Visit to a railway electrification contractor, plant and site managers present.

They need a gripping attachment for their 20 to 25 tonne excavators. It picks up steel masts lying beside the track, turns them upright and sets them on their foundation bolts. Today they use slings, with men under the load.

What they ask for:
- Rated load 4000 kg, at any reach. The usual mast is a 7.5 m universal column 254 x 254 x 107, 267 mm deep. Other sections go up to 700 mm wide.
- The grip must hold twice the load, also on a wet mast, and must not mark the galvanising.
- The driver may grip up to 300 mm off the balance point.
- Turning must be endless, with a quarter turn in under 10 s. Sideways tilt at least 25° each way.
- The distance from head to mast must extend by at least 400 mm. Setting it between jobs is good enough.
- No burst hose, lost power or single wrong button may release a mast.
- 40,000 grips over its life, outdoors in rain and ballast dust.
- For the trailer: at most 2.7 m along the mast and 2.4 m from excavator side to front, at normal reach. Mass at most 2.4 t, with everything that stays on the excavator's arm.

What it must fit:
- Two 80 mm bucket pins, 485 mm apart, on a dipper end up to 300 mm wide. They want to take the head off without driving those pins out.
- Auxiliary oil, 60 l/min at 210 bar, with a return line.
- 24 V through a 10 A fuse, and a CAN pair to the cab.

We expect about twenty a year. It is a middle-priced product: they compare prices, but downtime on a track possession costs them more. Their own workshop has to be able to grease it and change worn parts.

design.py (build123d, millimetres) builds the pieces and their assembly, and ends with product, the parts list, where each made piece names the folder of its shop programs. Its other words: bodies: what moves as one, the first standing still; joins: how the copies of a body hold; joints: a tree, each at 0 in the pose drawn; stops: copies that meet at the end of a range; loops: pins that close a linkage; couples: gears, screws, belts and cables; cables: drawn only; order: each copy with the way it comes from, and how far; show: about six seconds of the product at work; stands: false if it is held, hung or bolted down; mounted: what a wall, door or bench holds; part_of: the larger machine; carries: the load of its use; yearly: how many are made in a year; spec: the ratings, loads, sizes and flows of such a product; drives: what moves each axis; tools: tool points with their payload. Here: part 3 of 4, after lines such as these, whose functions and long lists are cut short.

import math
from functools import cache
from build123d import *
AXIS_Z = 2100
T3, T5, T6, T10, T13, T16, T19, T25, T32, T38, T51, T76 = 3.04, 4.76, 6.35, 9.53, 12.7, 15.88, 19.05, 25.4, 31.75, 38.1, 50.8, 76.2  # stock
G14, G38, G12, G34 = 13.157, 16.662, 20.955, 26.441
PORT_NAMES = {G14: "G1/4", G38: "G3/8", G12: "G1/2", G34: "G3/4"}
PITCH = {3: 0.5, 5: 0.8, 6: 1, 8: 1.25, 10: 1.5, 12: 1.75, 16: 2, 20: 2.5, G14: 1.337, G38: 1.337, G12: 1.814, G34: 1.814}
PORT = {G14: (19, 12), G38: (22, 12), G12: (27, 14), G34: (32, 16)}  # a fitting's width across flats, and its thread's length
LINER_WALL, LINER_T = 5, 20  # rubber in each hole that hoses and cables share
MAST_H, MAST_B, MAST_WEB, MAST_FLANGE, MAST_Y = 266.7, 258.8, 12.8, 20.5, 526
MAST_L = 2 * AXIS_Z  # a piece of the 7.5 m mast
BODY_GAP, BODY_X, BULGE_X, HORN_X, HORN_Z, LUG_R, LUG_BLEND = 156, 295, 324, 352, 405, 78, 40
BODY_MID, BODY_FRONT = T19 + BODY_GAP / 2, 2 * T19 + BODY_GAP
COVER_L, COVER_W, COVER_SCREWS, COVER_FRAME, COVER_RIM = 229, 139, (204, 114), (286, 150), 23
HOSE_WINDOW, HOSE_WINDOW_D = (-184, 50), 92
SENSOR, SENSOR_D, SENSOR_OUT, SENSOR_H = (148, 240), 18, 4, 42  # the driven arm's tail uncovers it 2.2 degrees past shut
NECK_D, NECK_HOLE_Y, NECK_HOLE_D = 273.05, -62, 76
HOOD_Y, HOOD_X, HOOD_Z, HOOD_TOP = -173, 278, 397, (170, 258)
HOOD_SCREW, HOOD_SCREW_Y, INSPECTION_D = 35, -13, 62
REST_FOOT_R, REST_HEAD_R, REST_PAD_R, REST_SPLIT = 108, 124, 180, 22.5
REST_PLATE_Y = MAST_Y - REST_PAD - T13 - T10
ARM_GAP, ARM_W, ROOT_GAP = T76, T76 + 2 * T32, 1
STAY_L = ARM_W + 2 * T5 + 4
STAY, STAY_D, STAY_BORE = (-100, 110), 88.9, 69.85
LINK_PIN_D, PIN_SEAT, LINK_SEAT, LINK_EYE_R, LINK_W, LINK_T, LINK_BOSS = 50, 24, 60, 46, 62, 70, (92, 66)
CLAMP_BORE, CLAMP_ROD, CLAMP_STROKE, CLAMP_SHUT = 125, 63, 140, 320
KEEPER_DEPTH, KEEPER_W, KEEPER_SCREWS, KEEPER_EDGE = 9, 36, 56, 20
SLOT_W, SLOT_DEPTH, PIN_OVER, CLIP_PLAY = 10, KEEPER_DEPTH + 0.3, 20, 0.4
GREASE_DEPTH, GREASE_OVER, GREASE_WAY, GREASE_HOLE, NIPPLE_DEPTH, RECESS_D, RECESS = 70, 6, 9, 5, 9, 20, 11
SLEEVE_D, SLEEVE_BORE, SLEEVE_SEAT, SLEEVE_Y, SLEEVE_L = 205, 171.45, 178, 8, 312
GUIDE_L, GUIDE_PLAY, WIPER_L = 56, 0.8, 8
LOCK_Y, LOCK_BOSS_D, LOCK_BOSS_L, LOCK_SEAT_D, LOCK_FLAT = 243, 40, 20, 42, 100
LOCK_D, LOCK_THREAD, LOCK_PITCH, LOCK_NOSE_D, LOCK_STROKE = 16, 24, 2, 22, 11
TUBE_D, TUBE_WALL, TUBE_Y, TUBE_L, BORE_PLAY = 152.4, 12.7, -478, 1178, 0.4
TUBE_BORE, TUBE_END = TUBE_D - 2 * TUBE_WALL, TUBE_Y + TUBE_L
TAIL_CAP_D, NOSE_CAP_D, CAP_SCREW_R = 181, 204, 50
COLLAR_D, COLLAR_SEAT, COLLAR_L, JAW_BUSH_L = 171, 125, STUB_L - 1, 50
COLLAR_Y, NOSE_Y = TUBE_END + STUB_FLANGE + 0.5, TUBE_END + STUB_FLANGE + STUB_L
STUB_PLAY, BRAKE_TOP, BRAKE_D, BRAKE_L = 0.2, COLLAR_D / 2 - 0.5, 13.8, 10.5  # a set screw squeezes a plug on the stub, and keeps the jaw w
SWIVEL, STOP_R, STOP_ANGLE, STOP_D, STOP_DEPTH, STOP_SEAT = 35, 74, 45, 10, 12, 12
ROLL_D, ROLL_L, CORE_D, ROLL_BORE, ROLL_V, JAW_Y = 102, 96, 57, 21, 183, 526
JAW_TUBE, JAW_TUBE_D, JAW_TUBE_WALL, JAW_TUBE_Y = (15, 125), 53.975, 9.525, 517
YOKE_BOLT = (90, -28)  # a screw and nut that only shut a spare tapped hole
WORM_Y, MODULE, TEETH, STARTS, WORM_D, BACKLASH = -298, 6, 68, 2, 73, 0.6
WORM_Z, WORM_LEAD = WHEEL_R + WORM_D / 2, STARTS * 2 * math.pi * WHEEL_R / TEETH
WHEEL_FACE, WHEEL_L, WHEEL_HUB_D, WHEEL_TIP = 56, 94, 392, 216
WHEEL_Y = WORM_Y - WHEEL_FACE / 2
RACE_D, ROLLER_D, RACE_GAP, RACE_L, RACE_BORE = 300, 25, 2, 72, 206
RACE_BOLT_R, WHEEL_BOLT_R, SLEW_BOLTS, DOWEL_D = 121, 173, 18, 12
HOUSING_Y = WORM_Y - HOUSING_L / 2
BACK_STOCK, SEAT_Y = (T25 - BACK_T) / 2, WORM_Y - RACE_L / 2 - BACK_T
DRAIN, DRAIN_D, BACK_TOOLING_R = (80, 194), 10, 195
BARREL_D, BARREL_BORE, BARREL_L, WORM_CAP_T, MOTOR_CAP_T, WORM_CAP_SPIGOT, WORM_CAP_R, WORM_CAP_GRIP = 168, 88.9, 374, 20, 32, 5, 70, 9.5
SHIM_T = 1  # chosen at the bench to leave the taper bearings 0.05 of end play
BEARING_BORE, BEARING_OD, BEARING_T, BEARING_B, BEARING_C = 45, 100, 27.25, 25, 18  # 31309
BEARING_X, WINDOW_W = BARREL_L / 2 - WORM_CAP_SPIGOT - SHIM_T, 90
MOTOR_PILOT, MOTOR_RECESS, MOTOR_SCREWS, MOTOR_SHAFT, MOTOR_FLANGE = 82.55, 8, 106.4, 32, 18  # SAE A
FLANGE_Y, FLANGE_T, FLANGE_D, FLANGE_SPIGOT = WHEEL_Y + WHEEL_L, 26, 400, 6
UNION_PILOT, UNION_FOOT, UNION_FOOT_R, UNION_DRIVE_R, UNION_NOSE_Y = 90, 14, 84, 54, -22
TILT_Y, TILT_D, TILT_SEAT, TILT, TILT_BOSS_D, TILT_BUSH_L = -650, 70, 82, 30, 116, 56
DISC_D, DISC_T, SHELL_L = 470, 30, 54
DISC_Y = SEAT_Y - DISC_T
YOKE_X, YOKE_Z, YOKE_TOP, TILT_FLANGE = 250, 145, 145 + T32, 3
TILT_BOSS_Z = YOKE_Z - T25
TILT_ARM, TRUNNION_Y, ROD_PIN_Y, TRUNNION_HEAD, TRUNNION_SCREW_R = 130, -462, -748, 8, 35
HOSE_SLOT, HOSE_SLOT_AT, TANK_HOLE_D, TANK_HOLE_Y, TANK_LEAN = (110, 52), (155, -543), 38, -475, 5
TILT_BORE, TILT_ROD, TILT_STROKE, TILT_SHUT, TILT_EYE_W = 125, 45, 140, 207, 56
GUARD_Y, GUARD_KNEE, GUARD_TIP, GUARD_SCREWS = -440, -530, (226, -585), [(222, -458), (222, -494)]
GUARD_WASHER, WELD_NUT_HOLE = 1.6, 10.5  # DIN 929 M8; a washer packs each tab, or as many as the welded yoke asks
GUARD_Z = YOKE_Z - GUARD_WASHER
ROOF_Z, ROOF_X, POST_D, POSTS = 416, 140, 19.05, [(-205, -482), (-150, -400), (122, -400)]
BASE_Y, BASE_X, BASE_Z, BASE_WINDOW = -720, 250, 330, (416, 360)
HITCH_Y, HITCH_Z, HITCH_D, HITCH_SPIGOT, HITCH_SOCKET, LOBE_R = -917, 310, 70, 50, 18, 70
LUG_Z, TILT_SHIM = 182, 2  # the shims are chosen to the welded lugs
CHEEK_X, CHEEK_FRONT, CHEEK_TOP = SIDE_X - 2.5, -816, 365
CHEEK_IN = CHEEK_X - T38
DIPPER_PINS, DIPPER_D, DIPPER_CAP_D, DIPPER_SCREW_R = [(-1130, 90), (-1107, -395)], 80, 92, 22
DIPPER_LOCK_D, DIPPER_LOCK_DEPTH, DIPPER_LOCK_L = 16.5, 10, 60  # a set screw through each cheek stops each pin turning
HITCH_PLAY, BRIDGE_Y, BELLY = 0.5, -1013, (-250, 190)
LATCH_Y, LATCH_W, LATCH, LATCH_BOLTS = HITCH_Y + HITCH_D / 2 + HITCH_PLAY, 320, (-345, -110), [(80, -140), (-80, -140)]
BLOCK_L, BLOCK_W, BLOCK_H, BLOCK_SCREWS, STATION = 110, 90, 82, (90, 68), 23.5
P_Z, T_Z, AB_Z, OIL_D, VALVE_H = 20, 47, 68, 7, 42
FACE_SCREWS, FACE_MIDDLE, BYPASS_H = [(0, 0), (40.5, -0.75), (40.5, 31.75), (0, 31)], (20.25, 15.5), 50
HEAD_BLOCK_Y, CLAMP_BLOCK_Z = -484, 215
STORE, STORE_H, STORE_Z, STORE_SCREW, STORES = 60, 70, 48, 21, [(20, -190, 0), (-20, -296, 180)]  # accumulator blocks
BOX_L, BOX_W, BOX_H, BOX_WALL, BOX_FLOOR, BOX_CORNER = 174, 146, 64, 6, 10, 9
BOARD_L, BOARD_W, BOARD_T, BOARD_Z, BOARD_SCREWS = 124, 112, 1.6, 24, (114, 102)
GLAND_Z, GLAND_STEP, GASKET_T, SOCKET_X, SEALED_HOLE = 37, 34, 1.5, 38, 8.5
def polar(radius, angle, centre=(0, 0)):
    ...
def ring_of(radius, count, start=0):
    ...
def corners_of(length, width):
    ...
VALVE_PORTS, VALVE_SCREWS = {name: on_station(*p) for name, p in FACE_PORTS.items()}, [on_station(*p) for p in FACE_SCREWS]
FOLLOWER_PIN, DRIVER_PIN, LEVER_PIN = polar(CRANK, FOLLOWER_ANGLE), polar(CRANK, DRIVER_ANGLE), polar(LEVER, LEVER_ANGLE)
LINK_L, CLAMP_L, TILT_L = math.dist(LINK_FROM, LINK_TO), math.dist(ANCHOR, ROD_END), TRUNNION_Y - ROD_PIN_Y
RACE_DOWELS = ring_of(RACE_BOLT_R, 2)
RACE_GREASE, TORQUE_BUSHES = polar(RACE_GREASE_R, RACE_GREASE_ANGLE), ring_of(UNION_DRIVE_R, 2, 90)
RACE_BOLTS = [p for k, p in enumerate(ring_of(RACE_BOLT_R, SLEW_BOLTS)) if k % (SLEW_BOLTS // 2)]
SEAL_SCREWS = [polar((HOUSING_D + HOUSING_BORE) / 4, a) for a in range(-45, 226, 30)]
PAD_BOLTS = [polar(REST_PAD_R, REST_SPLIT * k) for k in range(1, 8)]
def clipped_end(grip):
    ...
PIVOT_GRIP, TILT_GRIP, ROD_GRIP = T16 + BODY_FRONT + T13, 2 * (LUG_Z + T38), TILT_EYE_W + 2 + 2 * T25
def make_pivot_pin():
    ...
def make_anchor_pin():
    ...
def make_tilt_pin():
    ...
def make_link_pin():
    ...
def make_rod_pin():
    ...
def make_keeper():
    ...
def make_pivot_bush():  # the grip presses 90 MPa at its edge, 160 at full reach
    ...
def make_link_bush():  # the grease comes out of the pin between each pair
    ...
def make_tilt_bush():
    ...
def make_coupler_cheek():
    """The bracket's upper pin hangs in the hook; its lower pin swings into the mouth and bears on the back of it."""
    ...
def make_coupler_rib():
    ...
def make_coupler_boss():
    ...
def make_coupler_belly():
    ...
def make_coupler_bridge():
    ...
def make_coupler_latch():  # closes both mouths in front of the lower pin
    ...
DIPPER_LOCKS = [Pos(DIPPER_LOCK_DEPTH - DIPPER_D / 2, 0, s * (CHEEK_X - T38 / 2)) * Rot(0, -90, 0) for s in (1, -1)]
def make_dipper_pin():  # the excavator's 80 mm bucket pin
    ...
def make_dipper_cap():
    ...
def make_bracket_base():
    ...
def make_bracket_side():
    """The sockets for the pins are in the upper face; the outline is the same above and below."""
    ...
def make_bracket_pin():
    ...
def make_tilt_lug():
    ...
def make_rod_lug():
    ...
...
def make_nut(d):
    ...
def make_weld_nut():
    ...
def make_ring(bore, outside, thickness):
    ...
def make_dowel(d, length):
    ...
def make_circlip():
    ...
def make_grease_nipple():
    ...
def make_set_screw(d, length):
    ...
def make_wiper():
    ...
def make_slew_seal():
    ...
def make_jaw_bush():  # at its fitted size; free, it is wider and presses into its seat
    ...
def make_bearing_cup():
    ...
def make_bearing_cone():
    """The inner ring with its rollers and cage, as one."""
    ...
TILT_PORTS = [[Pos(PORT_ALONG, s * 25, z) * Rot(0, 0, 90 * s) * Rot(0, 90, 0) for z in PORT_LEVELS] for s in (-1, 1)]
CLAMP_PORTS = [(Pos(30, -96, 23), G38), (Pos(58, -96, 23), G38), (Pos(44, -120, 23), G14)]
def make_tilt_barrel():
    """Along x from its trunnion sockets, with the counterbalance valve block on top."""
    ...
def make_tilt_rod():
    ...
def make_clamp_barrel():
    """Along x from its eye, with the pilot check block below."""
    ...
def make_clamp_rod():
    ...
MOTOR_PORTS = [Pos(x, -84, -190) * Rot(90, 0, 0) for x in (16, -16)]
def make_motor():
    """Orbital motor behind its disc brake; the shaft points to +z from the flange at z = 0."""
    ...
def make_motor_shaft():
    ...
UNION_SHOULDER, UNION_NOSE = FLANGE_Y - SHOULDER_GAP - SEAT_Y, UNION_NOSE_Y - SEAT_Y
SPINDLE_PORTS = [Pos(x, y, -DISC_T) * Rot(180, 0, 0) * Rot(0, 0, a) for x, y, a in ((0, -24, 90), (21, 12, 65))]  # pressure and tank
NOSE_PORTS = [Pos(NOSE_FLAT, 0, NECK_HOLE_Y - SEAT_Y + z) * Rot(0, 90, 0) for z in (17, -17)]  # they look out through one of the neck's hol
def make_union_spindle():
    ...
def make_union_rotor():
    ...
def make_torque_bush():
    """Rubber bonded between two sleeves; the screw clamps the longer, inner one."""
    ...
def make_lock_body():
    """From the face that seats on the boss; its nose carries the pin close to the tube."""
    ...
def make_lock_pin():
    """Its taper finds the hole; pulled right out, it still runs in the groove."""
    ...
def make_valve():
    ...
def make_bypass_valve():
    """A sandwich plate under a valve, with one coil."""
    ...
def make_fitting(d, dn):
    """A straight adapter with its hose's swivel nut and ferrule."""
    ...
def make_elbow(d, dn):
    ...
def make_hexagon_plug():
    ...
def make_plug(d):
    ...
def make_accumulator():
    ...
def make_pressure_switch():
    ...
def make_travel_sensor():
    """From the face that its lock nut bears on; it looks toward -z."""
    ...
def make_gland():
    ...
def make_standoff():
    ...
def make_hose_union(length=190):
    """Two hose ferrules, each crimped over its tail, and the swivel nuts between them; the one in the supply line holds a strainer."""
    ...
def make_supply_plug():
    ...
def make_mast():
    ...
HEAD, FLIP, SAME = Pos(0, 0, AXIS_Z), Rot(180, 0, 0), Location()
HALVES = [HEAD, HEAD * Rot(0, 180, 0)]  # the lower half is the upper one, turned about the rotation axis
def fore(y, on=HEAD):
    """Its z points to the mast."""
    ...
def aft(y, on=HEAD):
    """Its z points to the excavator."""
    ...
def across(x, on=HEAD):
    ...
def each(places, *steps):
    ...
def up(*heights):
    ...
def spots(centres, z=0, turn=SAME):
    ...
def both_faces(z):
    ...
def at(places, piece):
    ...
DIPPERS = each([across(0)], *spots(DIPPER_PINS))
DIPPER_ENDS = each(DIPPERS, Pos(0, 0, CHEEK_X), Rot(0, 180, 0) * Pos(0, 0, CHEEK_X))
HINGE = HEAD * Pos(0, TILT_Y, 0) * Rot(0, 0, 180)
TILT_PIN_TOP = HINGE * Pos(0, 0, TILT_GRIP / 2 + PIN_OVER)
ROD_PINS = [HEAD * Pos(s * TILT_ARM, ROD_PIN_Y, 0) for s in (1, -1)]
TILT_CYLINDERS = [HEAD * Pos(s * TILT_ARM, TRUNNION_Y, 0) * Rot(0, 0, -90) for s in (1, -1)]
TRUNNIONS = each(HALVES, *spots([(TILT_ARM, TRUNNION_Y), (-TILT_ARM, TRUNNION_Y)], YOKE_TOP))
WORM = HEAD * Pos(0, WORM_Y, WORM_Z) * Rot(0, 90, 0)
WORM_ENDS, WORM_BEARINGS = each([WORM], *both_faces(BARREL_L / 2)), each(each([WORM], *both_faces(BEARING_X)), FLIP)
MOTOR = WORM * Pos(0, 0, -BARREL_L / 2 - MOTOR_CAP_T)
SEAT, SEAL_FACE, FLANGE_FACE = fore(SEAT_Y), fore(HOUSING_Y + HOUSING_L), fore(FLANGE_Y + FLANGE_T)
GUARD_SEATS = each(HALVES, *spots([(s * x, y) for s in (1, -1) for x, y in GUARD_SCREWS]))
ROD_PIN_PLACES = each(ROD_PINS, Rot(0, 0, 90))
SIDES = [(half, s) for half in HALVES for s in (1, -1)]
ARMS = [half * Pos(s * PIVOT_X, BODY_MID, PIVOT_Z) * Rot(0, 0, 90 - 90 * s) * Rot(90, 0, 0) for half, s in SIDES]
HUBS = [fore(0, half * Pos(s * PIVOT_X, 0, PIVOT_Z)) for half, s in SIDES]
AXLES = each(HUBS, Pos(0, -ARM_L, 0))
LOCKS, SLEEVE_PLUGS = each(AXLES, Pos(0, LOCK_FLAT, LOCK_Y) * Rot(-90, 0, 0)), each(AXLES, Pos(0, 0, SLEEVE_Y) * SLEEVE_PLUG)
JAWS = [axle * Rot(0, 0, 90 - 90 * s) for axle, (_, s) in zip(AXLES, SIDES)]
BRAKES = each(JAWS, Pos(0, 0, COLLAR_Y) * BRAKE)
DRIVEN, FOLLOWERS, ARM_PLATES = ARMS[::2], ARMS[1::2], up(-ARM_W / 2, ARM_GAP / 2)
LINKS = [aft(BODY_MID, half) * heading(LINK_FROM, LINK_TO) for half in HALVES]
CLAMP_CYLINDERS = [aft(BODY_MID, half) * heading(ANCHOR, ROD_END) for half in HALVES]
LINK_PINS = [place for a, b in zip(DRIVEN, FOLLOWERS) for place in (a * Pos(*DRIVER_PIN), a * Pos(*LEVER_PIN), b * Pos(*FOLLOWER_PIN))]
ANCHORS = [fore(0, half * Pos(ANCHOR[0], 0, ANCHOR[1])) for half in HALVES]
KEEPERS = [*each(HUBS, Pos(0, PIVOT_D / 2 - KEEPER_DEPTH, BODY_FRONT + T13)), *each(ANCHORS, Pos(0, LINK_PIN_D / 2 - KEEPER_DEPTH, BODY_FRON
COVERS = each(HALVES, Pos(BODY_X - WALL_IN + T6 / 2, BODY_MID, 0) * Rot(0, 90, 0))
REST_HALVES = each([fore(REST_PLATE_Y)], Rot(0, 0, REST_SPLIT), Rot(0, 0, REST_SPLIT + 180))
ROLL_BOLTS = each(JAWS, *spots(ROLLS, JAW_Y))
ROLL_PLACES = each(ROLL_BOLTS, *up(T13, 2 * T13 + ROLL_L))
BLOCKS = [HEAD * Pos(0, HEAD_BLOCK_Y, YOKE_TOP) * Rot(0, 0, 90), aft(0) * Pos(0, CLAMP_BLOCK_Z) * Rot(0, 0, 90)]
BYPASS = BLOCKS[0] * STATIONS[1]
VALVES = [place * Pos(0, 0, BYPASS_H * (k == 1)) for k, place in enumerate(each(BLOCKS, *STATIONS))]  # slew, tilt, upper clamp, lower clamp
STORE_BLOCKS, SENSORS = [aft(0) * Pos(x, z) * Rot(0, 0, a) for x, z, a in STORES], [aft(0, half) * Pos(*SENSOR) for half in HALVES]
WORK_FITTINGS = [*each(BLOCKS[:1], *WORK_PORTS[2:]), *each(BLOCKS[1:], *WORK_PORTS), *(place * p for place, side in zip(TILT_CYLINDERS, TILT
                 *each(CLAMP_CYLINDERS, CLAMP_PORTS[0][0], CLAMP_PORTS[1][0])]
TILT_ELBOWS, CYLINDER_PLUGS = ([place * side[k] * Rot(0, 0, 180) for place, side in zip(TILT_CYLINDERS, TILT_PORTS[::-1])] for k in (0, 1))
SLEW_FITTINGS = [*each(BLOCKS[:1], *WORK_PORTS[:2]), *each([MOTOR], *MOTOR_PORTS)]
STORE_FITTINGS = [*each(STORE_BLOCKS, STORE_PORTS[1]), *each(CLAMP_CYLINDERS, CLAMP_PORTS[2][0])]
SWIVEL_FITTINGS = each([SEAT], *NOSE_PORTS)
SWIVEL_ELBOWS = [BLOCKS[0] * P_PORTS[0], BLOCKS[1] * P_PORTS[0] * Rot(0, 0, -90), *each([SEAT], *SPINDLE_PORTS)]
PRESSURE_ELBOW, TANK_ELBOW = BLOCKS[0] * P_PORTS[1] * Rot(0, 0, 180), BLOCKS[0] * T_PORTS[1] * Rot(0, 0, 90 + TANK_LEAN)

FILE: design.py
TANK_FITTING, CLAMP_TANK_FITTING = BLOCKS[0] * T_PORTS[0], BLOCKS[1] * T_PORTS[1]
BOX = HALVES[1] * Pos(0, HEAD_BLOCK_Y, YOKE_TOP)
UNIONS = [HEAD * Pos(270, -1362, -290) * Rot(33, 0, 0), HEAD * Pos(-255, -970, 420) * Rot(98, 0, 0)]  # where the excavator's lines begin
SUPPLY_PLUG = HEAD * Pos(-215, -970, 430) * Rot(98, 0, 0)

if __name__ == "__main__":
    assembly = Compound(children=[
        *at([across(CHEEK_IN), across(-CHEEK_X)], make_coupler_cheek()),  # Coupler cheek
        *at([across(CHEEK_X), across(-CHEEK_X - T19)], make_coupler_rib()),  # Coupler rib
        *at(each([across(CHEEK_X), across(-CHEEK_X - T13)], Pos(*DIPPER_PINS[1])), make_coupler_boss()),  # Coupler boss
        aft(LATCH_Y + T38 + T25) * make_coupler_belly(),  # Coupler belly-1
        HEAD * Pos(0, BRIDGE_Y, CHEEK_TOP - T25) * make_coupler_bridge(),  # Coupler bridge-1
        aft(LATCH_Y + T38) * make_coupler_latch(),  # Coupler latch-1
        *at(each([aft(LATCH_Y)], *spots(LATCH_BOLTS)), make_bolt(20, 60)),  # Latch bolt
        *at(DIPPERS, make_dipper_pin()),  # Dipper pin
        *at(each(each(DIPPERS, *DIPPER_LOCKS), *up(DIPPER_LOCK_L)), make_set_screw(16, DIPPER_LOCK_L)),  # Dipper lock screw
        *at(DIPPER_ENDS, make_dipper_cap()),  # Dipper cap
        *at(each(DIPPER_ENDS, *spots(ring_of(DIPPER_SCREW_R, 3, 30), 11)), make_cap_screw(12, 30)),  # Dipper cap screw

        aft(BASE_Y) * make_bracket_base(),  # Bracket base-1
        *at([across(-BASE_X, half) for half in HALVES], make_bracket_side()),  # Bracket side
        *at([across(0, half) * Pos(HITCH_Y, HITCH_Z) for half in HALVES], make_bracket_pin()),  # Bracket pin
        *at(each([HEAD * Pos(0, TILT_Y, 0)], *up(LUG_Z, -LUG_Z - T38)), make_tilt_lug()),  # Tilt lug
        *at(each([HEAD * Pos(0, ROD_PIN_Y, 0)], *up(ROD_GRIP / 2 - T25, -ROD_GRIP / 2)), make_rod_lug()),  # Rod lug
        *at(each([across(BASE_X - 8 - T19), across(8 - BASE_X)], Pos(BASE_Y, BASE_Z - 4)), make_bracket_gusset()),  # Bracket gusset
        HEAD * Pos(0, BASE_Y, 4 - BASE_Z) * make_bracket_foot(),  # Bracket foot-1
        HINGE * Pos(0, 0, -TILT_GRIP / 2) * make_tilt_pin(),  # Tilt pin-1
        *at(each(HALVES, Pos(0, TILT_Y, LUG_Z - TILT_SHIM)), make_ring(TILT_D + 1, 110, TILT_SHIM)),  # Tilt shim
        *at(ROD_PIN_PLACES, make_rod_pin()),  # Rod pin
        *at(each(ROD_PIN_PLACES, FLIP * Pos(0, 0, clipped_end(ROD_GRIP) - RECESS)), make_grease_nipple()),  # Rod nipple
        *at(each(ROD_PINS, *both_faces(ROD_GRIP / 2 + CLIP_PLAY + 0.05)), make_circlip()),  # Rod circlip

        fore(DISC_Y) * make_yoke_disc(),  # Yoke disc-1
        *at(each([HEAD], *up(YOKE_Z, -YOKE_TOP)), make_yoke_plate()),  # Yoke plate
        *at(each(HALVES, Pos(0, TILT_Y, TILT_BOSS_Z)), make_tilt_boss()),  # Tilt boss
        HEAD * Pos(0, TILT_Y, -TILT_BOSS_Z) * make_tilt_tube(),  # Tilt tube-1
        *at(each(HALVES, *spots([(s * HOSE_SLOT_AT[0], HOSE_SLOT_AT[1]) for s in (1, -1)], YOKE_Z + (T32 - LINER_T) / 2)), make_slot_liner()),  # Slot liner
        fore(DISC_Y) * Pos(*DRAIN) * FLIP * make_plug(G12),  # Housing plug-1
        *at([fore(DISC_Y - SHELL_L, half) for half in HALVES], make_yoke_shell()),  # Yoke shell
        *at(each([HEAD], *spots(POSTS, YOKE_TOP)), make_guard_post()),  # Guard post
        *at(each(HALVES, Pos(0, TILT_Y, YOKE_TOP)), make_tilt_bush()),  # Tilt bush
        *at(TILT_CYLINDERS, make_tilt_barrel()),  # Tilt cylinder barrel
        *at(TILT_CYLINDERS, make_tilt_rod()),  # Tilt cylinder rod
        *at(TRUNNIONS, make_trunnion_pin()),  # Trunnion pin
        *at(each(TRUNNIONS, *up(TRUNNION_HEAD)), make_grease_nipple()),  # Trunnion nipple
        *at(each(TRUNNIONS, *spots(ring_of(TRUNNION_SCREW_R, 2), TRUNNION_HEAD)), make_sunk_screw(8, 25)),  # Trunnion screw
        *at(HALVES, make_cylinder_guard()),  # Cylinder guard
        *at(each(GUARD_SEATS, *up(YOKE_TOP)), make_cap_screw(8, 45)),  # Cylinder guard screw
        *at(each(GUARD_SEATS, *up(GUARD_Z)), make_ring(8.4, 16, GUARD_WASHER)),  # Guard washer
        *at(each(each(HALVES, *spots(GUARD_SCREWS)), *both_faces(T5 - GUARD_Z)), make_weld_nut()),  # Guard nut
        HEAD * make_top_guard(),  # Top guard-1
        *at(each([HEAD], *spots(POSTS, ROOF_Z)), make_bolt(8, 16)),  # Top guard bolt

        fore(HOUSING_Y) * make_housing_ring(),  # Housing ring-1
        SEAT * make_housing_back(),  # Housing back-1
        WORM * make_worm_barrel(),  # Worm barrel-1
        WORM * make_worm(),  # Worm-1
        *at(WORM_BEARINGS, make_bearing_cup()),  # Worm bearing cup
        *at(WORM_BEARINGS, make_bearing_cone()),  # Worm bearing cone
        *at(each([WORM], *both_faces(BEARING_X)), make_ring(80, BEARING_OD - 0.2, SHIM_T)),  # Worm shim
        WORM_ENDS[0] * make_blind_cap(),  # Blind cap-1
        WORM_ENDS[1] * make_motor_cap(),  # Motor cap-1
        *at(each(WORM_ENDS, *spots(WORM_CAP_SCREWS, WORM_CAP_GRIP)), make_cap_screw(10, 20)),  # Worm cap screw
        MOTOR * make_motor(),  # Slew motor-1
        MOTOR * make_motor_shaft(),  # Slew motor shaft-1
        *at(each([MOTOR], *spots(ring_of(MOTOR_SCREWS / 2, 2, 90), -MOTOR_FLANGE, FLIP)), make_bolt(12, 35)),  # Motor bolt
        fore(WHEEL_Y) * make_worm_wheel(),  # Worm wheel-1
        fore(WORM_Y) * make_inner_race(),  # Inner race-1
        *at(each([fore(SEAT_Y - 20)], *spots(RACE_DOWELS)), make_dowel(DOWEL_D, 100)),  # Race dowel
        *at(each([fore(WORM_Y)], *spots(RACE_BOLTS, RACE_L / 2)), make_cap_screw(16, 120)),  # Race screw
        *at([fore(DISC_Y) * DISC_NIPPLE, WORM * BARREL_NIPPLE], make_grease_nipple()),  # Slew nipple
        SEAL_FACE * make_seal_cover(),  # Seal cover-1
        SEAL_FACE * make_slew_seal(),  # Slew seal-1
        *at(each([SEAL_FACE], *spots(SEAL_SCREWS, T6)), make_bolt(8, 16)),  # Seal cover bolt
        SEAT * make_union_spindle(),  # Swivel spindle-1
        SEAT * make_union_rotor(),  # Swivel rotor-1
        *at(each([SEAT], *spots(ring_of(UNION_FOOT_R, 4, 45), UNION_FOOT)), make_cap_screw(10, 35)),  # Swivel foot screw
        *at(each([fore(FLANGE_Y)], *spots(TORQUE_BUSHES)), make_torque_bush()),  # Torque bush
        *at(each([FLANGE_FACE], *spots(TORQUE_BUSHES, 1)), make_cap_screw(10, 45)),  # Swivel drive screw

        fore(FLANGE_Y) * make_neck_flange(),  # Neck flange-1
        *at(each([FLANGE_FACE], *spots(ring_of(WHEEL_BOLT_R, SLEW_BOLTS))), make_bolt(16, 50)),  # Neck bolt
        FLANGE_FACE * make_neck_tube(),  # Neck tube-1
        *at([across(NECK_D / 2 - LINER_T, half) * Pos(NECK_HOLE_Y, 0) for half in HALVES], make_neck_liner()),  # Neck liner
        aft(T19) * make_rear_plate(),  # Rear plate-1
        *at([aft(T19, half) * Pos(*HOSE_WINDOW) for half in HALVES], make_window_liner()),  # Window liner
        aft(BODY_FRONT) * make_front_plate(),  # Front plate-1
        fore(T19) * make_centre_tube(),  # Centre tube-1
        *at([aft(BODY_MID, half) for half in HALVES], make_side_wall()),  # Side wall
        *at(each([fore(T19)], *spots(corners_of(2 * HORN_X - T25, 2 * HORN_Z - T25))), make_horn_bar()),  # Horn bar
        *at([arm * Pos(0, 0, s * (BODY_MID + T16 / 2) - T16 / 2) for arm, (_, s) in zip(ARMS, SIDES)], make_rear_boss()),  # Rear boss
        *at(each(HUBS, *up(-T16 - T5)), make_pivot_ring()),  # Pivot ring
        *at(each(HUBS, *up(BODY_FRONT)), make_front_boss()),  # Front boss
        *at(each(HALVES, Pos(HOOD_X - T3 - T13, HOOD_SCREW_Y, 0) * Rot(0, 90, 0), Pos(0, HOOD_SCREW_Y, HOOD_Z - T3 - T13)), make_hood_tab()),  # Hood tab
        *at(HALVES, make_hood()),  # Hood
        *at(each(HALVES, *HOOD_SCREWS), make_bolt(8, 12)),  # Hood bolt
        *at(COVERS, make_cover_frame()),  # Cover frame
        *at(each(COVERS, *up(T3)), make_access_cover()),  # Access cover
        *at(each(COVERS, *spots(corners_of(*COVER_SCREWS), 2 * T3)), make_bolt(6, 12)),  # Access cover bolt
        *at(each(HUBS, *up(-T16)), make_pivot_pin()),  # Pivot pin
        *at(ANCHORS, make_anchor_pin()),  # Anchor pin
        *at(each(ANCHORS, *up(BODY_FRONT + PIN_OVER)), make_grease_nipple()),  # Anchor nipple
        *at(KEEPERS, make_keeper()),  # Keeper
        *at(each(KEEPERS, *spots([(s * KEEPER_SCREWS / 2, KEEPER_EDGE) for s in (1, -1)], T10)), make_bolt(10, 20)),  # Keeper bolt
        *at([*each(HUBS, Pos(0, 0, -T16) * FLIP), HINGE * FLIP * Pos(0, 0, TILT_GRIP / 2), WORM_ENDS[0] * Pos(0, 0, CAP_WEB[1]), TILT_PIN_TOP], make_grease_nipple()),  # Grease nipple
        *at(CLAMP_CYLINDERS, make_clamp_barrel()),  # Clamp cylinder barrel
        *at(CLAMP_CYLINDERS, make_clamp_rod()),  # Clamp cylinder rod

        fore(BODY_FRONT) * make_rest_foot(),  # Rest foot-1
        *at(each([fore(BODY_FRONT)], *spots(ring_of(REST_FOOT_R, 6), T19)), make_bolt(16, 35)),  # Rest foot bolt
        fore(BODY_FRONT + T19) * make_rest_post(),  # Rest post-1
        fore(REST_PLATE_Y - T16) * make_rest_head(),  # Rest head-1
        fore(REST_PLATE_Y) * make_rest_plate(),  # Rest plate-1
        *at(each([fore(REST_PLATE_Y)], *spots(ring_of(REST_HEAD_R, 6, 30), -T16, FLIP)), make_cap_screw(8, 25)),  # Rest plate screw

        *at(each(REST_HALVES, *up(T10)), make_pad_carrier()),  # Pad carrier
        *at(each(REST_HALVES, *up(T10 + T13)), make_rest_pad()),  # Rest pad
        *at(each(REST_HALVES, *spots(PAD_BOLTS, 0, FLIP)), make_bolt(10, 20)),  # Pad bolt

        *at(each(DRIVEN, *ARM_PLATES), make_driven_arm_plate()),  # Driven arm plate
        *at(each(FOLLOWERS, *ARM_PLATES), make_follower_arm_plate()),  # Follower arm plate
        *at(each(DRIVEN, *up(-ARM_W / 2 - T5, ARM_W / 2)), make_arm_doubler()),  # Arm doubler
        *at(each(DRIVEN, Pos(*STAY, -STAY_L / 2)), make_arm_stay()),  # Arm stay
        *at(each(FOLLOWERS, *spots([FOLLOWER_PIN], -ARM_W / 2 - T5), *spots([FOLLOWER_PIN], ARM_W / 2)), make_link_boss()),  # Link boss
        *at(each(DRIVEN, *up(-ARM_GAP / 2)), make_driven_arm_core()),  # Driven arm core
        *at(each(FOLLOWERS, *up(-ARM_GAP / 2)), make_follower_arm_core()),  # Follower arm core
        *at(each(ARMS, *up(-ARM_W / 2)), make_arm_hub()),  # Arm hub
        *at(each(ARMS, *both_faces(ARM_W / 2)), make_pivot_bush()),  # Pivot bush
        *at(each(AXLES, *up(SLEEVE_Y)), make_sleeve()),  # Sleeve
        *at(LOCKS, make_lock_boss()),  # Lock boss
        *at(each(LOCKS, *up(LOCK_BOSS_L)), make_lock_body()),  # Lock plunger body
        *at(each(LOCKS, *up(LOCK_BOSS_L)), make_lock_pin()),  # Lock plunger pin
        *at(SLEEVE_PLUGS, make_hexagon_plug()),  # Sleeve plug
        *at(each(each(AXLES, *up(SLEEVE_Y + SLEEVE_L / 2)), *both_faces(SLEEVE_L / 2 - WIPER_L - GUIDE_L)), make_guide_bush()),  # Guide bush
        *at(each(each(AXLES, *up(SLEEVE_Y + SLEEVE_L / 2)), *both_faces(SLEEVE_L / 2 - WIPER_L)), make_wiper()),  # Wiper
        *at(each(LINKS, *up(-LINK_T / 2)), make_link()),  # Link
        *at(each(each(LINKS, SAME, Pos(LINK_L, 0)), *both_faces(LINK_T / 2)), make_link_bush()),  # Link bush
        *at(LINK_PINS, make_link_pin()),  # Link pin
        *at(each(LINK_PINS, FLIP * Pos(0, 0, clipped_end(ARM_W) - RECESS)), make_grease_nipple()),  # Link nipple
        *at(each(LINK_PINS, *both_faces(ARM_W / 2 + CLIP_PLAY + 0.05)), make_circlip()),  # Link circlip

        *at(each(AXLES, *up(TUBE_Y)), make_tube()),  # Tube
        *at(each(AXLES, *up(TUBE_Y)), make_tail_plug()),  # Tail plug
        *at(each(AXLES, Pos(0, 0, TUBE_Y) * FLIP), make_tail_cap()),  # Tail cap
        *at(each(AXLES, *spots(ring_of(CAP_SCREW_R, 4), TUBE_Y - T10, FLIP)), make_sunk_screw(10, 25)),  # Tail cap screw
        *at(each(AXLES, *up(TUBE_END)), make_jaw_stub()),  # Jaw stub
        *at(each(JAWS, *up(NOSE_Y)), make_nose_cap()),  # Nose cap
        *at(each(JAWS, *spots(ring_of(CAP_SCREW_R, 4), NOSE_Y + T19)), make_sunk_screw(10, 35)),  # Nose cap screw
        *at(each(JAWS, Pos(*polar(STOP_R, STOP_ANGLE), NOSE_Y + STOP_SEAT - 22)), make_dowel(STOP_D, 22)),  # Stop pin
        *at(each(JAWS, *up(COLLAR_Y)), make_jaw_collar()),  # Jaw collar
        *at(each(JAWS, *up(COLLAR_Y + 1, COLLAR_Y + COLLAR_L - JAW_BUSH_L - 1)), make_jaw_bush()),  # Jaw bush
        *at(BRAKES, make_set_screw(16, 16)),  # Brake screw
        *at(each(BRAKES, *up(-16 - BRAKE_L)), make_brake_plug()),  # Brake plug
        *at(each(JAWS, *up(COLLAR_Y + 2)), make_jaw_yoke()),  # Jaw yoke
        *at(each(JAWS, Pos(*YOKE_BOLT, COLLAR_Y + 2) * FLIP), make_cap_screw(8, 25)),  # Jaw yoke screw
        *at(each(JAWS, Pos(*YOKE_BOLT, COLLAR_Y + 2 + T16)), make_nut(8)),  # Jaw yoke nut
        *at(each(JAWS, *spots(JAW_TUBES, JAW_TUBE_Y)), make_jaw_tube()),  # Jaw tube
        *at(each(JAWS, *up(JAW_Y, JAW_Y + T13 + ROLL_L)), make_jaw_plate()),  # Jaw plate
        *at(ROLL_PLACES, make_roll_core()),  # Roll core
        *at(ROLL_PLACES, make_roll_tyre()),  # Roll tyre
        *at(each(ROLL_BOLTS, *up(-3)), make_ring(21, 37, 3)),  # Roll washer
        *at(each(ROLL_BOLTS, Pos(0, 0, -3) * FLIP), make_cap_screw(20, 240)),  # Roll bolt
        *at(each(ROLL_BOLTS, *up(2 * (T13 + ROLL_L))), make_nut(20)),  # Roll nut

        *at(BLOCKS, make_manifold()),  # Manifold
        *at(each(BLOCKS, *spots(corners_of(*BLOCK_SCREWS), BLOCK_H - 17)), make_cap_screw(8, 80)),  # Manifold screw
        *at(VALVES, make_valve()),  # Valve
        BYPASS * make_bypass_valve(),  # Bypass valve-1
        *at(each([VALVES[0], *VALVES[2:]], *spots(VALVE_SCREWS, VALVE_H)), make_cap_screw(5, 50)),  # Valve screw
        *at(each(VALVES[1:2], *spots(VALVE_SCREWS, VALVE_H)), make_cap_screw(5, 50 + BYPASS_H)),  # Bypass screw
        *at(WORK_FITTINGS, make_fitting(G38, 10)),  # Work fitting
        *at(TILT_ELBOWS, make_elbow(G38, 10)),  # Tilt elbow
        *at(SLEW_FITTINGS, make_fitting(G38, 12)),  # Slew fitting
        *at(STORE_FITTINGS, make_fitting(G14, 6)),  # Accumulator fitting
        *at(SWIVEL_FITTINGS, make_fitting(G12, 12)),  # Swivel fitting
        *at(SWIVEL_ELBOWS, make_elbow(G12, 12)),  # Swivel elbow
        TANK_FITTING * make_fitting(G34, 16),  # Tank fitting-1
        CLAMP_TANK_FITTING * make_fitting(G34, 12),  # Clamp tank fitting-1
        TANK_ELBOW * make_elbow(G34, 12),  # Tank elbow-1
        PRESSURE_ELBOW * make_elbow(G12, 16),  # Pressure elbow-1
        *at(CYLINDER_PLUGS, make_plug(G38)),  # Cylinder plug
        BLOCKS[1] * P_PORTS[1] * make_plug(G12),  # Pressure plug-1
        BLOCKS[1] * T_PORTS[0] * make_plug(G34),  # Tank plug-1
        *at(STORE_BLOCKS, make_accumulator_block()),  # Accumulator block
        *at(each(STORE_BLOCKS, *spots(STORE_BOLTS, STORE_H - 15)), make_cap_screw(8, 70)),  # Accumulator block screw
        *at(each(STORE_BLOCKS, STORE_PORTS[0]), make_accumulator()),  # Accumulator
        *at(each(STORE_BLOCKS, STORE_PORTS[2]), make_pressure_switch()),  # Pressure switch
        *at(SENSORS, make_travel_sensor()),  # Travel sensor
        BOX * make_control_box(),  # Control box-1
        *at(each([BOX], *spots(corners_of(*BLOCK_SCREWS[::-1]), BOX_FLOOR)), make_ring(8.7, 14, 1)),  # Bonded seal
        *at(each([BOX], *spots(corners_of(*BLOCK_SCREWS[::-1]), BOX_FLOOR + 1)), make_cap_screw(8, 25)),  # Control box screw
        *at(each([BOX], *GLANDS), make_gland()),  # Gland
        *at(each([BOX], *spots(corners_of(*BOARD_SCREWS[::-1]), BOX_FLOOR)), make_standoff()),  # Standoff
        BOX * Pos(0, 0, BOARD_Z) * make_driver_board(),  # Driver board-1
        *at(each([BOX], *spots(corners_of(*BOARD_SCREWS[::-1]), BOARD_Z + BOARD_T)), make_cap_screw(3, 6)),  # Board screw
        BOX * Pos(0, 0, BOX_H) * make_box_gasket(),  # Box gasket-1
        BOX * Pos(0, 0, BOX_H + GASKET_T - 0.2) * make_box_lid(),  # Box lid-1
        *at(each([BOX], *spots(LID_SCREWS, BOX_H + GASKET_T - 0.2 + T5)), make_cap_screw(6, 16)),  # Lid screw
        UNIONS[0] * make_hose_union(),  # Inlet filter-1
        UNIONS[1] * make_hose_union(),  # Hose union-1
        SUPPLY_PLUG * make_supply_plug(),  # Supply plug-1

        Pos(0, MAST_Y + MAST_B / 2, AXIS_Z - MAST_L / 2) * make_mast(),  # Mast-1
    ])


# ---------------------------------------------------------------- product

WHITE, TEAL, BLACK, SLATE, GREY, GROUND = "#eceeea paint", "#3d5a62 paint", "#1d2024 paint", "#4d525b paint", "#9ba6a6 paint", "ground steel"
S355, S235, HARD, ALUMINIUM = "structural steel S355", "mild steel S235", "wear steel 450 HB", "aluminium 6061-T6"
ALLOY, CASE = "alloy steel 42CrMo4", "case-hardening steel 16MnCr5"
MADE = [
    (S355, "#43464c paint", "Coupler cheek, Coupler rib, Coupler boss, Coupler belly, Coupler bridge, Coupler latch"),
    (S355, SLATE, "Bracket base, Bracket side, Bracket pin, Tilt lug, Rod lug, Bracket gusset, Bracket foot"),
    (S355, GREY, "Yoke disc, Yoke plate, Tilt boss, Yoke shell, Guard post, Housing ring, Housing back, Worm barrel, Blind cap, Motor cap, Seal cover"),
    (S355, WHITE, "Neck flange, Neck tube, Centre tube, Side wall, Horn bar, Rear boss, Pivot ring, Front boss, Hood tab, Arm doubler, Link boss, Arm stay, Arm hub, Sleeve, Lock boss, Link"),
    (HARD, WHITE, "Rear plate, Front plate, Driven arm plate, Follower arm plate, Driven arm core, Follower arm core"),
    (S355, TEAL, "Tube, Tail plug, Jaw stub, Jaw collar, Jaw tube"),
    (S355, BLACK, "Tail cap, Rest foot, Rest post, Rest head, Rest plate, Pad carrier"),
    (S355, "#27363b paint", "Nose cap, Jaw yoke, Jaw plate"),
    (S355, "zinc steel", "Dipper cap, Keeper, Roll core"),
    (S235, WHITE, "Hood, Cover frame"), (S235, TEAL, "Access cover"), (S235, "#2b2d36 paint", "Cylinder guard"), (S235, GREY, "Top guard"),
    (ALLOY, GROUND, "Dipper pin, Tilt pin, Rod pin, Trunnion pin, Pivot pin, Anchor pin, Link pin"),
    (CASE, GROUND, "Tilt bush, Pivot bush, Link bush"),
    ("phenolic laminate", "black plastic", "Guide bush"), ("TPU", "white plastic", "Roll tyre, Brake plug"), ("rubber NR", "#4a4a4c rubber", "Rest pad"), ("rubber EPDM", "black rubber", "Box gasket"),
    ("rubber NBR", "black rubber", "Slot liner, Neck liner, Window liner"),
    (ALUMINIUM, "anodised aluminium", "Manifold, Accumulator block, Control box, Box lid"), ("FR4", "green", "Driver board"),
    (S355, GREY, "Tilt tube"),
]
# M16 and M20 screws are grade 10.9, the others 8.8. All go in with threadlocker; the worm caps and the seal cover go on with liquid gasket.
STANDARD = {
    "ISO4017 M20x60": "Latch bolt", "ISO4762 M12x30": "Dipper cap screw", "ISO10642 M8x25": "Trunnion screw", "ISO4762 M8x45": "Cylinder guard screw", "ISO4017 M8x16": "Top guard bolt, Seal cover bolt",
    "ISO4762 M10x20": "Worm cap screw", "ISO4017 M12x35": "Motor bolt", "ISO7089 M8": "Guard washer", "ISO2338 12x100": "Race dowel", "ISO4762 M16x120": "Race screw", "ISO4762 M10x35": "Swivel foot screw",
    "ISO4762 M10x45": "Swivel drive screw", "ISO4017 M16x50": "Neck bolt", "ISO4026 M16x60": "Dipper lock screw", "ISO4017 M8x12": "Hood bolt", "ISO4017 M6x12": "Access cover bolt", "ISO4017 M10x20": "Keeper bolt, Pad bolt",
    "ISO4017 M16x35": "Rest foot bolt", "ISO4762 M8x25": "Rest plate screw, Jaw yoke screw, Control box screw", "ISO10642 M10x25": "Tail cap screw", "ISO4026 M16x16": "Brake screw", "ISO10642 M10x35": "Nose cap screw",
    "ISO2338 10x22": "Stop pin", "ISO4032 M8": "Jaw yoke nut", "ISO7089 M20": "Roll washer", "ISO4762 M20x240": "Roll bolt", "ISO4032 M20": "Roll nut", "ISO4762 M8x80": "Manifold screw",
    "ISO4762 M5x50": "Valve screw", "ISO4762 M5x100": "Bypass screw", "ISO4762 M8x70": "Accumulator block screw", "GLAND M16": "Gland", "ISO4762 M3x6": "Board screw", "ISO4762 M6x16": "Lid screw",
}
PLATED = "Tail cap screw", "Nose cap screw", "Roll bolt", "Jaw yoke screw", "Rest plate screw", "Cylinder guard screw", "Trunnion screw"


def unit(name, material, finish, grams, *threads):
    return {"bought": name, "material": material, "finish": finish, "grams": grams, **({"threads": list(threads)} if threads else {})}


def male(d, length, pitch=None):
    return {"male": True, "d": d, "pitch": pitch or PITCH[d], "from": [0, 0, 0], "to": [0, 0, -length]}


def female(d, place, depth):
    """Down from a place in the piece."""
    start, end = ([round(v, 3) for v in (place * Pos(0, 0, z)).position] for z in (0, -depth))
    return {"male": False, "d": d, "pitch": PITCH[d], "from": start, "to": end}


def oil_port(d, place):
    return female(d, place, PORT[d][1] + 1)


def hose_end(kind, d, dn, grams):
    return unit(f"hydraulic {kind} {PORT_NAMES[d]} with hose end DN{dn}, 280 bar", "steel", "zinc steel", grams, male(d, PORT[d][1]))


TILT_CYLINDER = f"hydraulic cylinder {TILT_BORE}/{TILT_ROD} x {TILT_STROKE}, trunnion mount, hardened bushes in sockets and eye, with counterbalance valves, 210 bar"
CLAMP_CYLINDER = f"hydraulic cylinder {CLAMP_BORE}/{CLAMP_ROD} x {CLAMP_STROKE}, eye ends with hardened bushes for 50 mm pins, with pilot check valve, hose-burst valve on the accumulator port and relief valve set to 160 bar"
SLEW_MOTOR = "hydraulic orbital motor 500 cm3, SAE A, 14-tooth splined shaft, with spring-applied disc brake, counterbalance and 175 bar cross-port relief valves, 1100 N m at 160 bar"
SLEWING_RING = "crossed roller slewing ring bearing, raceway 300, static moment 110 kN m, with a throated and hardened worm wheel, module 6, 68 teeth, 25 kN m"
PLUNGER = "spring index plunger M24 x 2 with T-handle and rest position, captive hardened pin 16 with a taper nose, stroke 11, 40 N"
SWIVEL_JOINT = "hydraulic rotary union, 2 ways, 250 bar, with 12-way slip ring 24 V 3 A"
WORM_BEARING = "taper roller bearing 31309, 45 x 100 x 27.25"
CIRCLIP = unit("shaft circlip DIN 471 50 x 2, groove 47 x 2.15", "spring steel", "blackened spring steel", 9.8)
NIPPLE = unit("grease nipple M10x1, DIN 71412 A, straight", "zinc steel", "zinc steel", 6.1, male(10, 5.5, 1))
HEXAGON_PLUG = unit("hexagon screw plug G3/8 with captive seal, 400 bar", "steel", "zinc steel", 34, male(G38, 10))
SOCKET_PLUG = unit("screw plug G1/2 with captive seal, 400 bar", "steel", "zinc steel", 46, male(G12, 14))
UNITS = {
    "Tilt cylinder barrel": unit(TILT_CYLINDER, "steel", BLACK, 17700, *(oil_port(G38, place) for place in TILT_PORTS[0] + TILT_PORTS[1])),
    "Tilt cylinder rod": unit(TILT_CYLINDER, "steel, hard chromed", "chrome", 6900),
    "Clamp cylinder barrel": unit(CLAMP_CYLINDER, "steel", BLACK, 17000, *(oil_port(d, place) for place, d in CLAMP_PORTS)),
    "Clamp cylinder rod": unit(CLAMP_CYLINDER, "steel, hard chromed", "chrome", 12000),
    "Slew motor": unit(SLEW_MOTOR, "cast iron", BLACK, 20000, *(oil_port(G38, place) for place in MOTOR_PORTS)), "Slew motor shaft": unit(SLEW_MOTOR, "steel", GROUND, 2500),
    "Worm wheel": unit(SLEWING_RING, ALLOY, GROUND, 38300, *(female(16, Pos(x, y, WHEEL_L), 28) for x, y in ring_of(WHEEL_BOLT_R, SLEW_BOLTS))),
    "Inner race": unit(SLEWING_RING, ALLOY, GROUND, 20000),
    "Worm": unit("worm, module 6, 2 starts, case-hardened and ground, with a 14-tooth splined socket, matched to its wheel", CASE, GROUND, 8700),
    "Swivel spindle": unit(SWIVEL_JOINT, "steel", "zinc steel", 7000, *(oil_port(G12, place) for place in SPINDLE_PORTS)),
    "Swivel rotor": unit(SWIVEL_JOINT, "steel", "zinc steel", 14000, *(female(10, Pos(x, y, UNION_SHOULDER), 20) for x, y in TORQUE_BUSHES), *(oil_port(G12, place) for place in NOSE_PORTS)),
    "Torque bush": unit("bonded rubber and metal bush 10 x 22 x 26, inner sleeve 29 long", "steel sleeves in rubber", "black rubber", 40),
    "Worm bearing cup": unit(WORM_BEARING, "bearing steel 100Cr6", GROUND, 310), "Worm bearing cone": unit(WORM_BEARING, "bearing steel 100Cr6", GROUND, 640),
    "Lock plunger body": unit(PLUNGER, "steel", "zinc steel", 95, male(LOCK_THREAD, 16, LOCK_PITCH)), "Lock plunger pin": unit(PLUNGER, "hardened steel", "zinc steel", 140),
    "Rod circlip": CIRCLIP, "Link circlip": CIRCLIP,
    **{f"{kind} nipple": NIPPLE for kind in ("Grease", "Slew", "Trunnion", "Rod", "Anchor", "Link")},
    "Guard nut": unit("hexagon weld nut M8, DIN 929", "mild steel", "#2b2d36 paint", 6.3, female(8, Pos(0, 0, 6.5), 7.4)),
    "Worm shim": unit("shim ring 80 x 100 x 1, steel, DIN 988", "steel", "bright steel", 22),
    "Tilt shim": unit("bucket pin shim 71 x 110 x 2, steel", "steel", "bright steel", 87),
    "Bonded seal": unit("bonded seal M8, 8.7 x 14 x 1, nitrile, 400 bar", "steel with a nitrile lip", "zinc steel", 0.6),
    "Slew seal": unit("slewing ring lip seal 392 x 404 x 6", "rubber NBR", "black rubber", 50),
    "Wiper": unit("rod wiper 152.4 x 178 x 8, polyurethane with a press-in case", "TPU", "black rubber", 55),
    "Jaw bush": unit("wrapped composite bush 120 x 125 x 50", "mild steel strip with sintered bronze and PTFE lining", "tin-plated steel", 370),
    "Valve": unit("hydraulic proportional solenoid valve 4/3, 50 l/min, P shut and A and B to tank at centre, ISO 4401 size 03, two coils 24 V DC 30 W, with O-rings and plugs", "cast iron", "#c9ccc6 paint", 2000),
    "Bypass valve": unit("hydraulic proportional bypass valve, P to T, open without current, 60 l/min, sandwich plate ISO 4401 size 03, coil 24 V DC 30 W, with O-rings and plug", "steel", "zinc steel", 1700),
    "Work fitting": hose_end("adapter", G38, 10, 110), "Slew fitting": hose_end("adapter", G38, 12, 140), "Accumulator fitting": hose_end("adapter", G14, 6, 70),
    "Swivel fitting": hose_end("adapter", G12, 12, 170), "Tank fitting": hose_end("adapter", G34, 16, 260), "Clamp tank fitting": hose_end("adapter", G34, 12, 210),
    "Tilt elbow": hose_end("adjustable elbow", G38, 10, 160),
    "Pressure elbow": hose_end("adjustable elbow", G12, 16, 260), "Swivel elbow": hose_end("adjustable elbow", G12, 12, 220), "Tank elbow": hose_end("adjustable elbow", G34, 12, 250),
    "Pressure plug": SOCKET_PLUG, "Housing plug": SOCKET_PLUG, "Sleeve plug": HEXAGON_PLUG,
    "Cylinder plug": unit("screw plug G3/8 with captive seal, 400 bar", "steel", "zinc steel", 27, male(G38, 12)),
    "Tank plug": unit("screw plug G3/4 with captive seal, 400 bar", "steel", "zinc steel", 80, male(G34, 16)),
    "Accumulator": unit("diaphragm accumulator 0.25 l, G1/2, 250 bar", "steel", BLACK, 1400, male(G12, 14)),
    "Pressure switch": unit("pressure switch 50 to 250 bar, G1/4, 24 V, M12 plug", "steel", "zinc steel", 90, male(G14, 12)),
    "Travel sensor": unit("inductive proximity sensor M18 x 1, flush, 8 mm range, PNP, 24 V, with lock nut and M12 plug", "brass", "nickel", 70, male(SENSOR_D, T19 + SENSOR_OUT, 1)),
    "Standoff": unit("hexagon standoff M3 x 14, male-female, brass", "brass", "brass", 3, male(3, 5), female(3, Pos(0, 0, BOARD_Z - BOX_FLOOR), 8)),
    "Hose union": unit("hydraulic hose union DN16 with two crimped ends, 315 bar", "steel", "zinc steel", 1050),
    "Inlet filter": unit("hydraulic in-line pressure filter, 25 micron, 60 l/min, with two crimped ends DN16, 315 bar", "steel", "zinc steel", 1100),
    "Supply plug": unit("circular cable plug, 8 poles, keyed, IP67, 24 V 10 A", "PA6", "black plastic", 60),
    "Mast": {**unit("universal column 254 x 254 x 107, galvanised", "steel", "#b9b9b4 paint", 107 * MAST_L), "prop": True},
}

X, Y, Z = Vector(1, 0, 0), Vector(0, 1, 0), Vector(0, 0, 1)


def nth(name, k=0, count=1):
    """The k-th set of that many copies."""
    return [f"{name}-{k * count + i + 1}" for i in range(count)]


def point(place, *local):
    return [round(v, 3) for v in (place * Pos(*local or (0, 0, 0))).position]


def way(place, *local):
    """The way that a place's z, or another of its directions, points."""
    return Vector([round(v, 6) for v in (place * Pos(*local or (0, 0, 1))).position - place.position])


def put(copies, *moves):
    copies = [copies] if isinstance(copies, str) else copies
    if len(moves) > 1:
        return {"put": copies, "path": [list(m) for m in moves]}
    return {"put": copies, **({"from": list(moves[0].normalized()), "travel": moves[0].length} if moves else {})}


def group(name, steps, *moves):
    return [{"group": name, "steps": steps}, put("@" + name, *moves)]


def members(steps):
    return [c for step in steps for c in (members(step["steps"]) if "steps" in step else step["put"]) if c[0] != "@"]


def joined(how, first, *others):
    return [[first, other, how] for other in others]


def pinned(k):
    """A link pin, its two circlips and its nipple."""
    along = way(LINK_PINS[k])
    return [put(nth("Link pin", k), along * 260), put(nth("Link circlip", 2 * k), along * 130), put(nth("Link circlip", 2 * k + 1) + nth("Link nipple", k), along * -130)]


def kept(k, along):
    return [put(nth("Keeper", k), way(KEEPERS[k], 0, 1, 0) * 12, along * 400), put(nth("Keeper bolt", k, 2), along * 400)]


def arm_plates(k):
    return nth("Follower arm plate" if k % 2 else "Driven arm plate", k // 2, 2)


def arm_inside(k):
    return nth("Arm hub", k) + nth("Follower arm core" if k % 2 else "Driven arm core", k // 2)


def arm_facings(k):
    return nth("Link boss" if k % 2 else "Arm doubler", k // 2, 2)


def screwed_in(name, places, *numbers):
    """Fittings and plugs, each along its own axis."""
    return [put(nth(name, n), way(places[n]) * 60) for n in numbers]


def arm_steps(k):
    w, (first, second) = way(ARMS[k]) * 400, arm_plates(k)
    steps = [put(first), put(arm_inside(k), w), put(second, w), *([] if k % 2 else [put(nth("Arm stay", k // 2), w)]), put(arm_facings(k)[0], -w), put(arm_facings(k)[1], w)]
    steps += [put(nth("Sleeve", k), Y * 400), put(nth("Lock boss", k), way(LOCKS[k]) * 60, Y * 200), put(nth("Pivot bush", 2 * k), w), put(nth("Pivot bush", 2 * k + 1), -w)]
    steps += [put(nth(name, 2 * k + end), Y * (150 - 300 * end)) for name in ("Guide bush", "Wiper") for end in (0, 1)]
    return steps + screwed_in("Sleeve plug", SLEEVE_PLUGS, k)


def arm_joins(k):
    inside = arm_inside(k) + nth("Sleeve", k) + ([] if k % 2 else nth("Arm stay", k // 2))
    joins = [j for p in arm_plates(k) for j in joined("weld", p, *inside)] + joined("weld", *nth("Sleeve", k), *nth("Lock boss", k))
    joins += [[p, d, "weld"] for p, d in zip(arm_plates(k), arm_facings(k))]
    return joins + joined("press", *nth("Arm hub", k), *nth("Pivot bush", k, 2)) + joined("glue", *nth("Sleeve", k), *nth("Guide bush", k, 2)) \
        + joined("press", *nth("Sleeve", k), *nth("Wiper", k, 2))


def link_steps(h):
    return [put(nth("Link", h)), put(nth("Link bush", h, 4)[::2], Y * -60), put(nth("Link bush", h, 4)[1::2], Y * 60)]


def clamp_steps(h):
    """The driven arm goes in with its link and cylinder; its partner follows."""
    out, a, b = way(HALVES[h]), 2 * h, 2 * h + 1
    driven = arm_steps(a) + group(f"link {h + 1}", link_steps(h), way(LINKS[h], -1, 0, 0) * 400) + pinned(3 * h)
    cylinder = [put(nth("Clamp cylinder barrel", h) + nth("Clamp cylinder rod", h)), *screwed_in("Work fitting", WORK_FITTINGS, 10 + a, 10 + b), *screwed_in("Accumulator fitting", STORE_FITTINGS, 2 + h)]
    driven += [*group(f"clamp cylinder {h + 1}", cylinder, way(CLAMP_CYLINDERS[h], -1, 0, 0) * 600), *pinned(3 * h + 1)]
    steps = group(f"driven arm {h + 1}", driven, out * 1100) + [put(nth("Pivot pin", a), Y * 400), *kept(a, Y), put(nth("Anchor pin", h), Y * 400), *kept(4 + h, Y), put(nth("Anchor nipple", h), Y * 400)]
    return steps + group(f"follower arm {h + 1}", arm_steps(b), way(HALVES[h], -1, 0, 3.2) * 220) + [put(nth("Pivot pin", b), Y * 400), *kept(b, Y), *pinned(3 * h + 2)]


def jaw_frame(k):
    return [put(nth("Jaw collar", k)), put(nth("Jaw yoke", k), Y * -100), put(nth("Jaw tube", k, 2), Y * -300), put(nth("Jaw plate", 2 * k + 1), Y * -300), put(nth("Jaw plate", 2 * k), Y * -300),
            put(nth("Jaw bush", 2 * k), Y * -300), put(nth("Jaw bush", 2 * k + 1), Y * 100), put(nth("Jaw yoke screw", k), Y * -300), put(nth("Jaw yoke nut", k), Y * 200)]


def jaw_steps(k):
    steps = jaw_frame(k)
    for n in range(4 * k, 4 * k + 4):
        steps += group(f"roll {n + 1}", [put(nth("Roll core", n)), put(nth("Roll tyre", n), Y * 120)], way(JAWS[k], -1, 0, 0) * 150)
    return steps + [put(nth("Roll washer", k, 2), Y * -50), put(nth("Roll bolt", k, 2), Y * -300), put(nth("Roll nut", k, 2), Y * 200)]


def brake_steps(k):
    return [put(nth(name, k), way(BRAKES[k]) * 40, Y * 300) for name in ("Brake plug", "Brake screw")]


def plunger(k):
    return nth("Lock plunger body", k) + nth("Lock plunger pin", k)


def tube_steps(k):
    tube = [put(nth("Tube", k)), put(nth("Tail plug", k), Y * -50), put(nth("Jaw stub", k), Y * 100)]
    nose = [put(nth("Nose cap", k)), put(nth("Stop pin", k), Y * -40)]
    steps = group(f"tube {k + 1}", tube, Y * 1500) + [put(nth("Tail cap", k), Y * -900), put(nth("Tail cap screw", k, 4), Y * -900), put(plunger(k), way(LOCKS[k]) * 70, Y * 800)]
    return steps + [*group(f"jaw {k + 1}", jaw_steps(k), Y * 500), *brake_steps(k), *group(f"nose {k + 1}", nose, Y * 100), put(nth("Nose cap screw", k, 4), Y * 100)]


def guard_steps(k):
    return [put(nth("Cylinder guard", k)), *(put(nth("Guard nut", k, 4)[end::2], way(HALVES[k]) * (20 - 40 * end)) for end in (0, 1))]


def tilt_cylinder_steps(k):
    return [put(nth("Tilt cylinder barrel", k) + nth("Tilt cylinder rod", k)), *screwed_in("Work fitting", WORK_FITTINGS, 6 + 2 * k, 7 + 2 * k),
            *screwed_in("Cylinder plug", CYLINDER_PLUGS, k), *screwed_in("Tilt elbow", TILT_ELBOWS, k)]


def store_steps(k):
    return [put(nth("Accumulator block", k)), *(put(name, way(STORE_BLOCKS[k] * port) * 60) for name, port in zip((nth("Accumulator", k), nth("Accumulator fitting", k), nth("Pressure switch", k)), STORE_PORTS))]


# Fittings go into the manifolds at the bench
HEAD_MANIFOLD = [put("Manifold-1"), put("Tank elbow-1", X * 60), put("Tank fitting-1", X * -60), put("Pressure elbow-1", Y * -60), put("Swivel elbow-1", Y * 60),
                 *screwed_in("Slew fitting", SLEW_FITTINGS, 0, 1), *screwed_in("Work fitting", WORK_FITTINGS, 0, 1)]
CLAMP_MANIFOLD = [put("Manifold-2"), put("Clamp tank fitting-1", X * 60), put("Swivel elbow-2", Z * 60), put("Pressure plug-1", Z * -40), put("Tank plug-1", X * -40),
                  *screwed_in("Work fitting", WORK_FITTINGS, 2, 3, 4, 5)]
YOKE = [put("Yoke disc-1"), put(nth("Yoke plate", 0, 2), Y * -100), put(nth("Tilt boss", 0, 2), Y * -200), put("Tilt tube-1", Y * -200), put("Yoke shell-1", X * 200), put("Yoke shell-2", X * -200),
        put(nth("Guard post", 0, 3), Z * 100), put("Tilt bush-1", Z * 300), put("Tilt bush-2", Z * -150), put(nth("Slot liner", 0, 2), Z * 100), put(nth("Slot liner", 1, 2), Z * -100),
        put("Housing plug-1", Y * -400), put("Slew nipple-1", way(fore(0) * DISC_NIPPLE) * 60)]
HOUSING = [put("Housing ring-1"), put("Housing back-1", Y * -60), put("Worm barrel-1", Z * 150), put("Slew nipple-2", Z * 60)]
BRACKET = [put("Bracket side-1"), put(nth("Bracket pin", 0, 2), X * 100), put("Bracket side-2", X * 100), put("Bracket base-1", Y * 100), put(nth("Rod lug", 0, 2), Y * -300),
           put(nth("Tilt lug", 0, 2) + nth("Bracket gusset", 0, 2) + ["Bracket foot-1"], Y * 200)]
BODY = [put("Rear plate-1"), put(nth("Side wall", 0, 2) + nth("Horn bar", 0, 4) + ["Centre tube-1"], Y * 100), put("Front plate-1", Y * 100), put(nth("Front boss", 0, 4), Y * 50),
        put(nth("Rear boss", 0, 4) + nth("Hood tab", 0, 4) + ["Neck tube-1"], Y * -100), put("Neck flange-1", Y * -100), put(nth("Pivot ring", 0, 4), Y * -50),
        put("Cover frame-1", X * 50), put("Cover frame-2", X * -50), put(nth("Torque bush", 0, 2), Y * -50), put(nth("Window liner", 0, 2), Y * -50), put("Neck liner-1", X * 200), put("Neck liner-2", X * -200)]
COUPLER = [put("Coupler cheek-2"), put(["Coupler belly-1", "Coupler bridge-1"], X * 100), put("Coupler cheek-1", X * 100), put(["Coupler rib-1", "Coupler boss-1"], X * 50), put(["Coupler rib-2", "Coupler boss-2"], X * -50)]
REST = [put("Rest foot-1"), put("Rest post-1", Y * 50), put("Rest head-1", Y * 50)]
REST_FACE = [put("Rest plate-1"), put(nth("Pad carrier", 0, 2), Y * 50), put(nth("Rest pad", 0, 2), Y * 50), put(nth("Pad bolt", 0, 14), Y * -50)]
CONTROL_BOX = [put("Control box-1"), put(nth("Gland", 0, 3), X * -50), put(nth("Gland", 1, 3), X * 50), put(nth("Standoff", 0, 4), Z * -80)]

SLEW_DRIVE = [
    put(nth("Race dowel", 0, 2), Y * 120), *group("housing", HOUSING, Y * 200), put(["Worm wheel-1", "Inner race-1"], Y * 200), put(nth("Race screw", 0, 16), Y * 200),
    {**put("Worm-1", X * 400), "lead": WORM_LEAD, "at": point(WORM)},
    put(["Worm bearing cup-1", "Worm bearing cone-1"], X * 150), put(["Worm bearing cup-2", "Worm bearing cone-2"], X * -150), put("Worm shim-1", X * 100), put("Worm shim-2", X * -100),
    put("Blind cap-1", X * 100), put("Motor cap-1", X * -100),
    put(nth("Worm cap screw", 0, 14) + ["Grease nipple-6"], X * 100), put(nth("Worm cap screw", 1, 14), X * -100),
    put(["Slew motor-1", "Slew motor shaft-1"], X * -150), put("Motor bolt-1", X * -38, Y * 300), put("Motor bolt-2", X * -38, Y * -500), *screwed_in("Slew fitting", SLEW_FITTINGS, 2, 3),
    *group("seal", [put("Seal cover-1"), put("Slew seal-1", Y * 30)], Y * 60), put(nth("Seal cover bolt", 0, 10), Y * 60),
    put(["Swivel spindle-1", "Swivel rotor-1"], Y * 400), put(nth("Swivel foot screw", 0, 4), Y * 400), put(nth("Swivel elbow", 1, 2), Y * -100, X * 400)]
TILT_DRIVE = [
    *(step for k in (0, 1) for step in group(f"tilt cylinder {k + 1}", tilt_cylinder_steps(k), Y * -400)),
    put(nth("Trunnion pin", 0, 2), Z * 350), put(nth("Trunnion pin", 1, 2), Z * -200), put(nth("Trunnion screw", 0, 4), Z * 300), put(nth("Trunnion screw", 1, 4), Z * -200),
    put(nth("Trunnion nipple", 0, 2), Z * 300), put(nth("Trunnion nipple", 1, 2), Z * -200),
    *group("bracket", BRACKET, Y * -300), put(nth("Tilt shim", 0, 2), X * 400), put("Tilt pin-1", Z * 700),
    put("Keeper-7", X * 100, Z * 300), put(nth("Keeper bolt", 6, 2), Z * 300), put("Grease nipple-5", Z * -50, Y * 30), put("Grease nipple-7", Z * 300),
    put(nth("Rod pin", 0, 2), Z * 117, Y * -400), put(["Rod circlip-1", "Rod circlip-3"], Z * 30, Y * -400), put(["Rod circlip-2", "Rod circlip-4", *nth("Rod nipple", 0, 2)], Z * -30, Y * -400),
    *(step for k in (0, 1) for step in group(f"guard {k + 1}", guard_steps(k), X * (400 - 800 * k))),
    *(put(nth("Guard washer", n), X * math.copysign(100, place.position.X)) for n, place in enumerate(GUARD_SEATS)),
    put(nth("Cylinder guard screw", 0, 4), Z * 300), put(nth("Cylinder guard screw", 1, 4), Z * -300)]
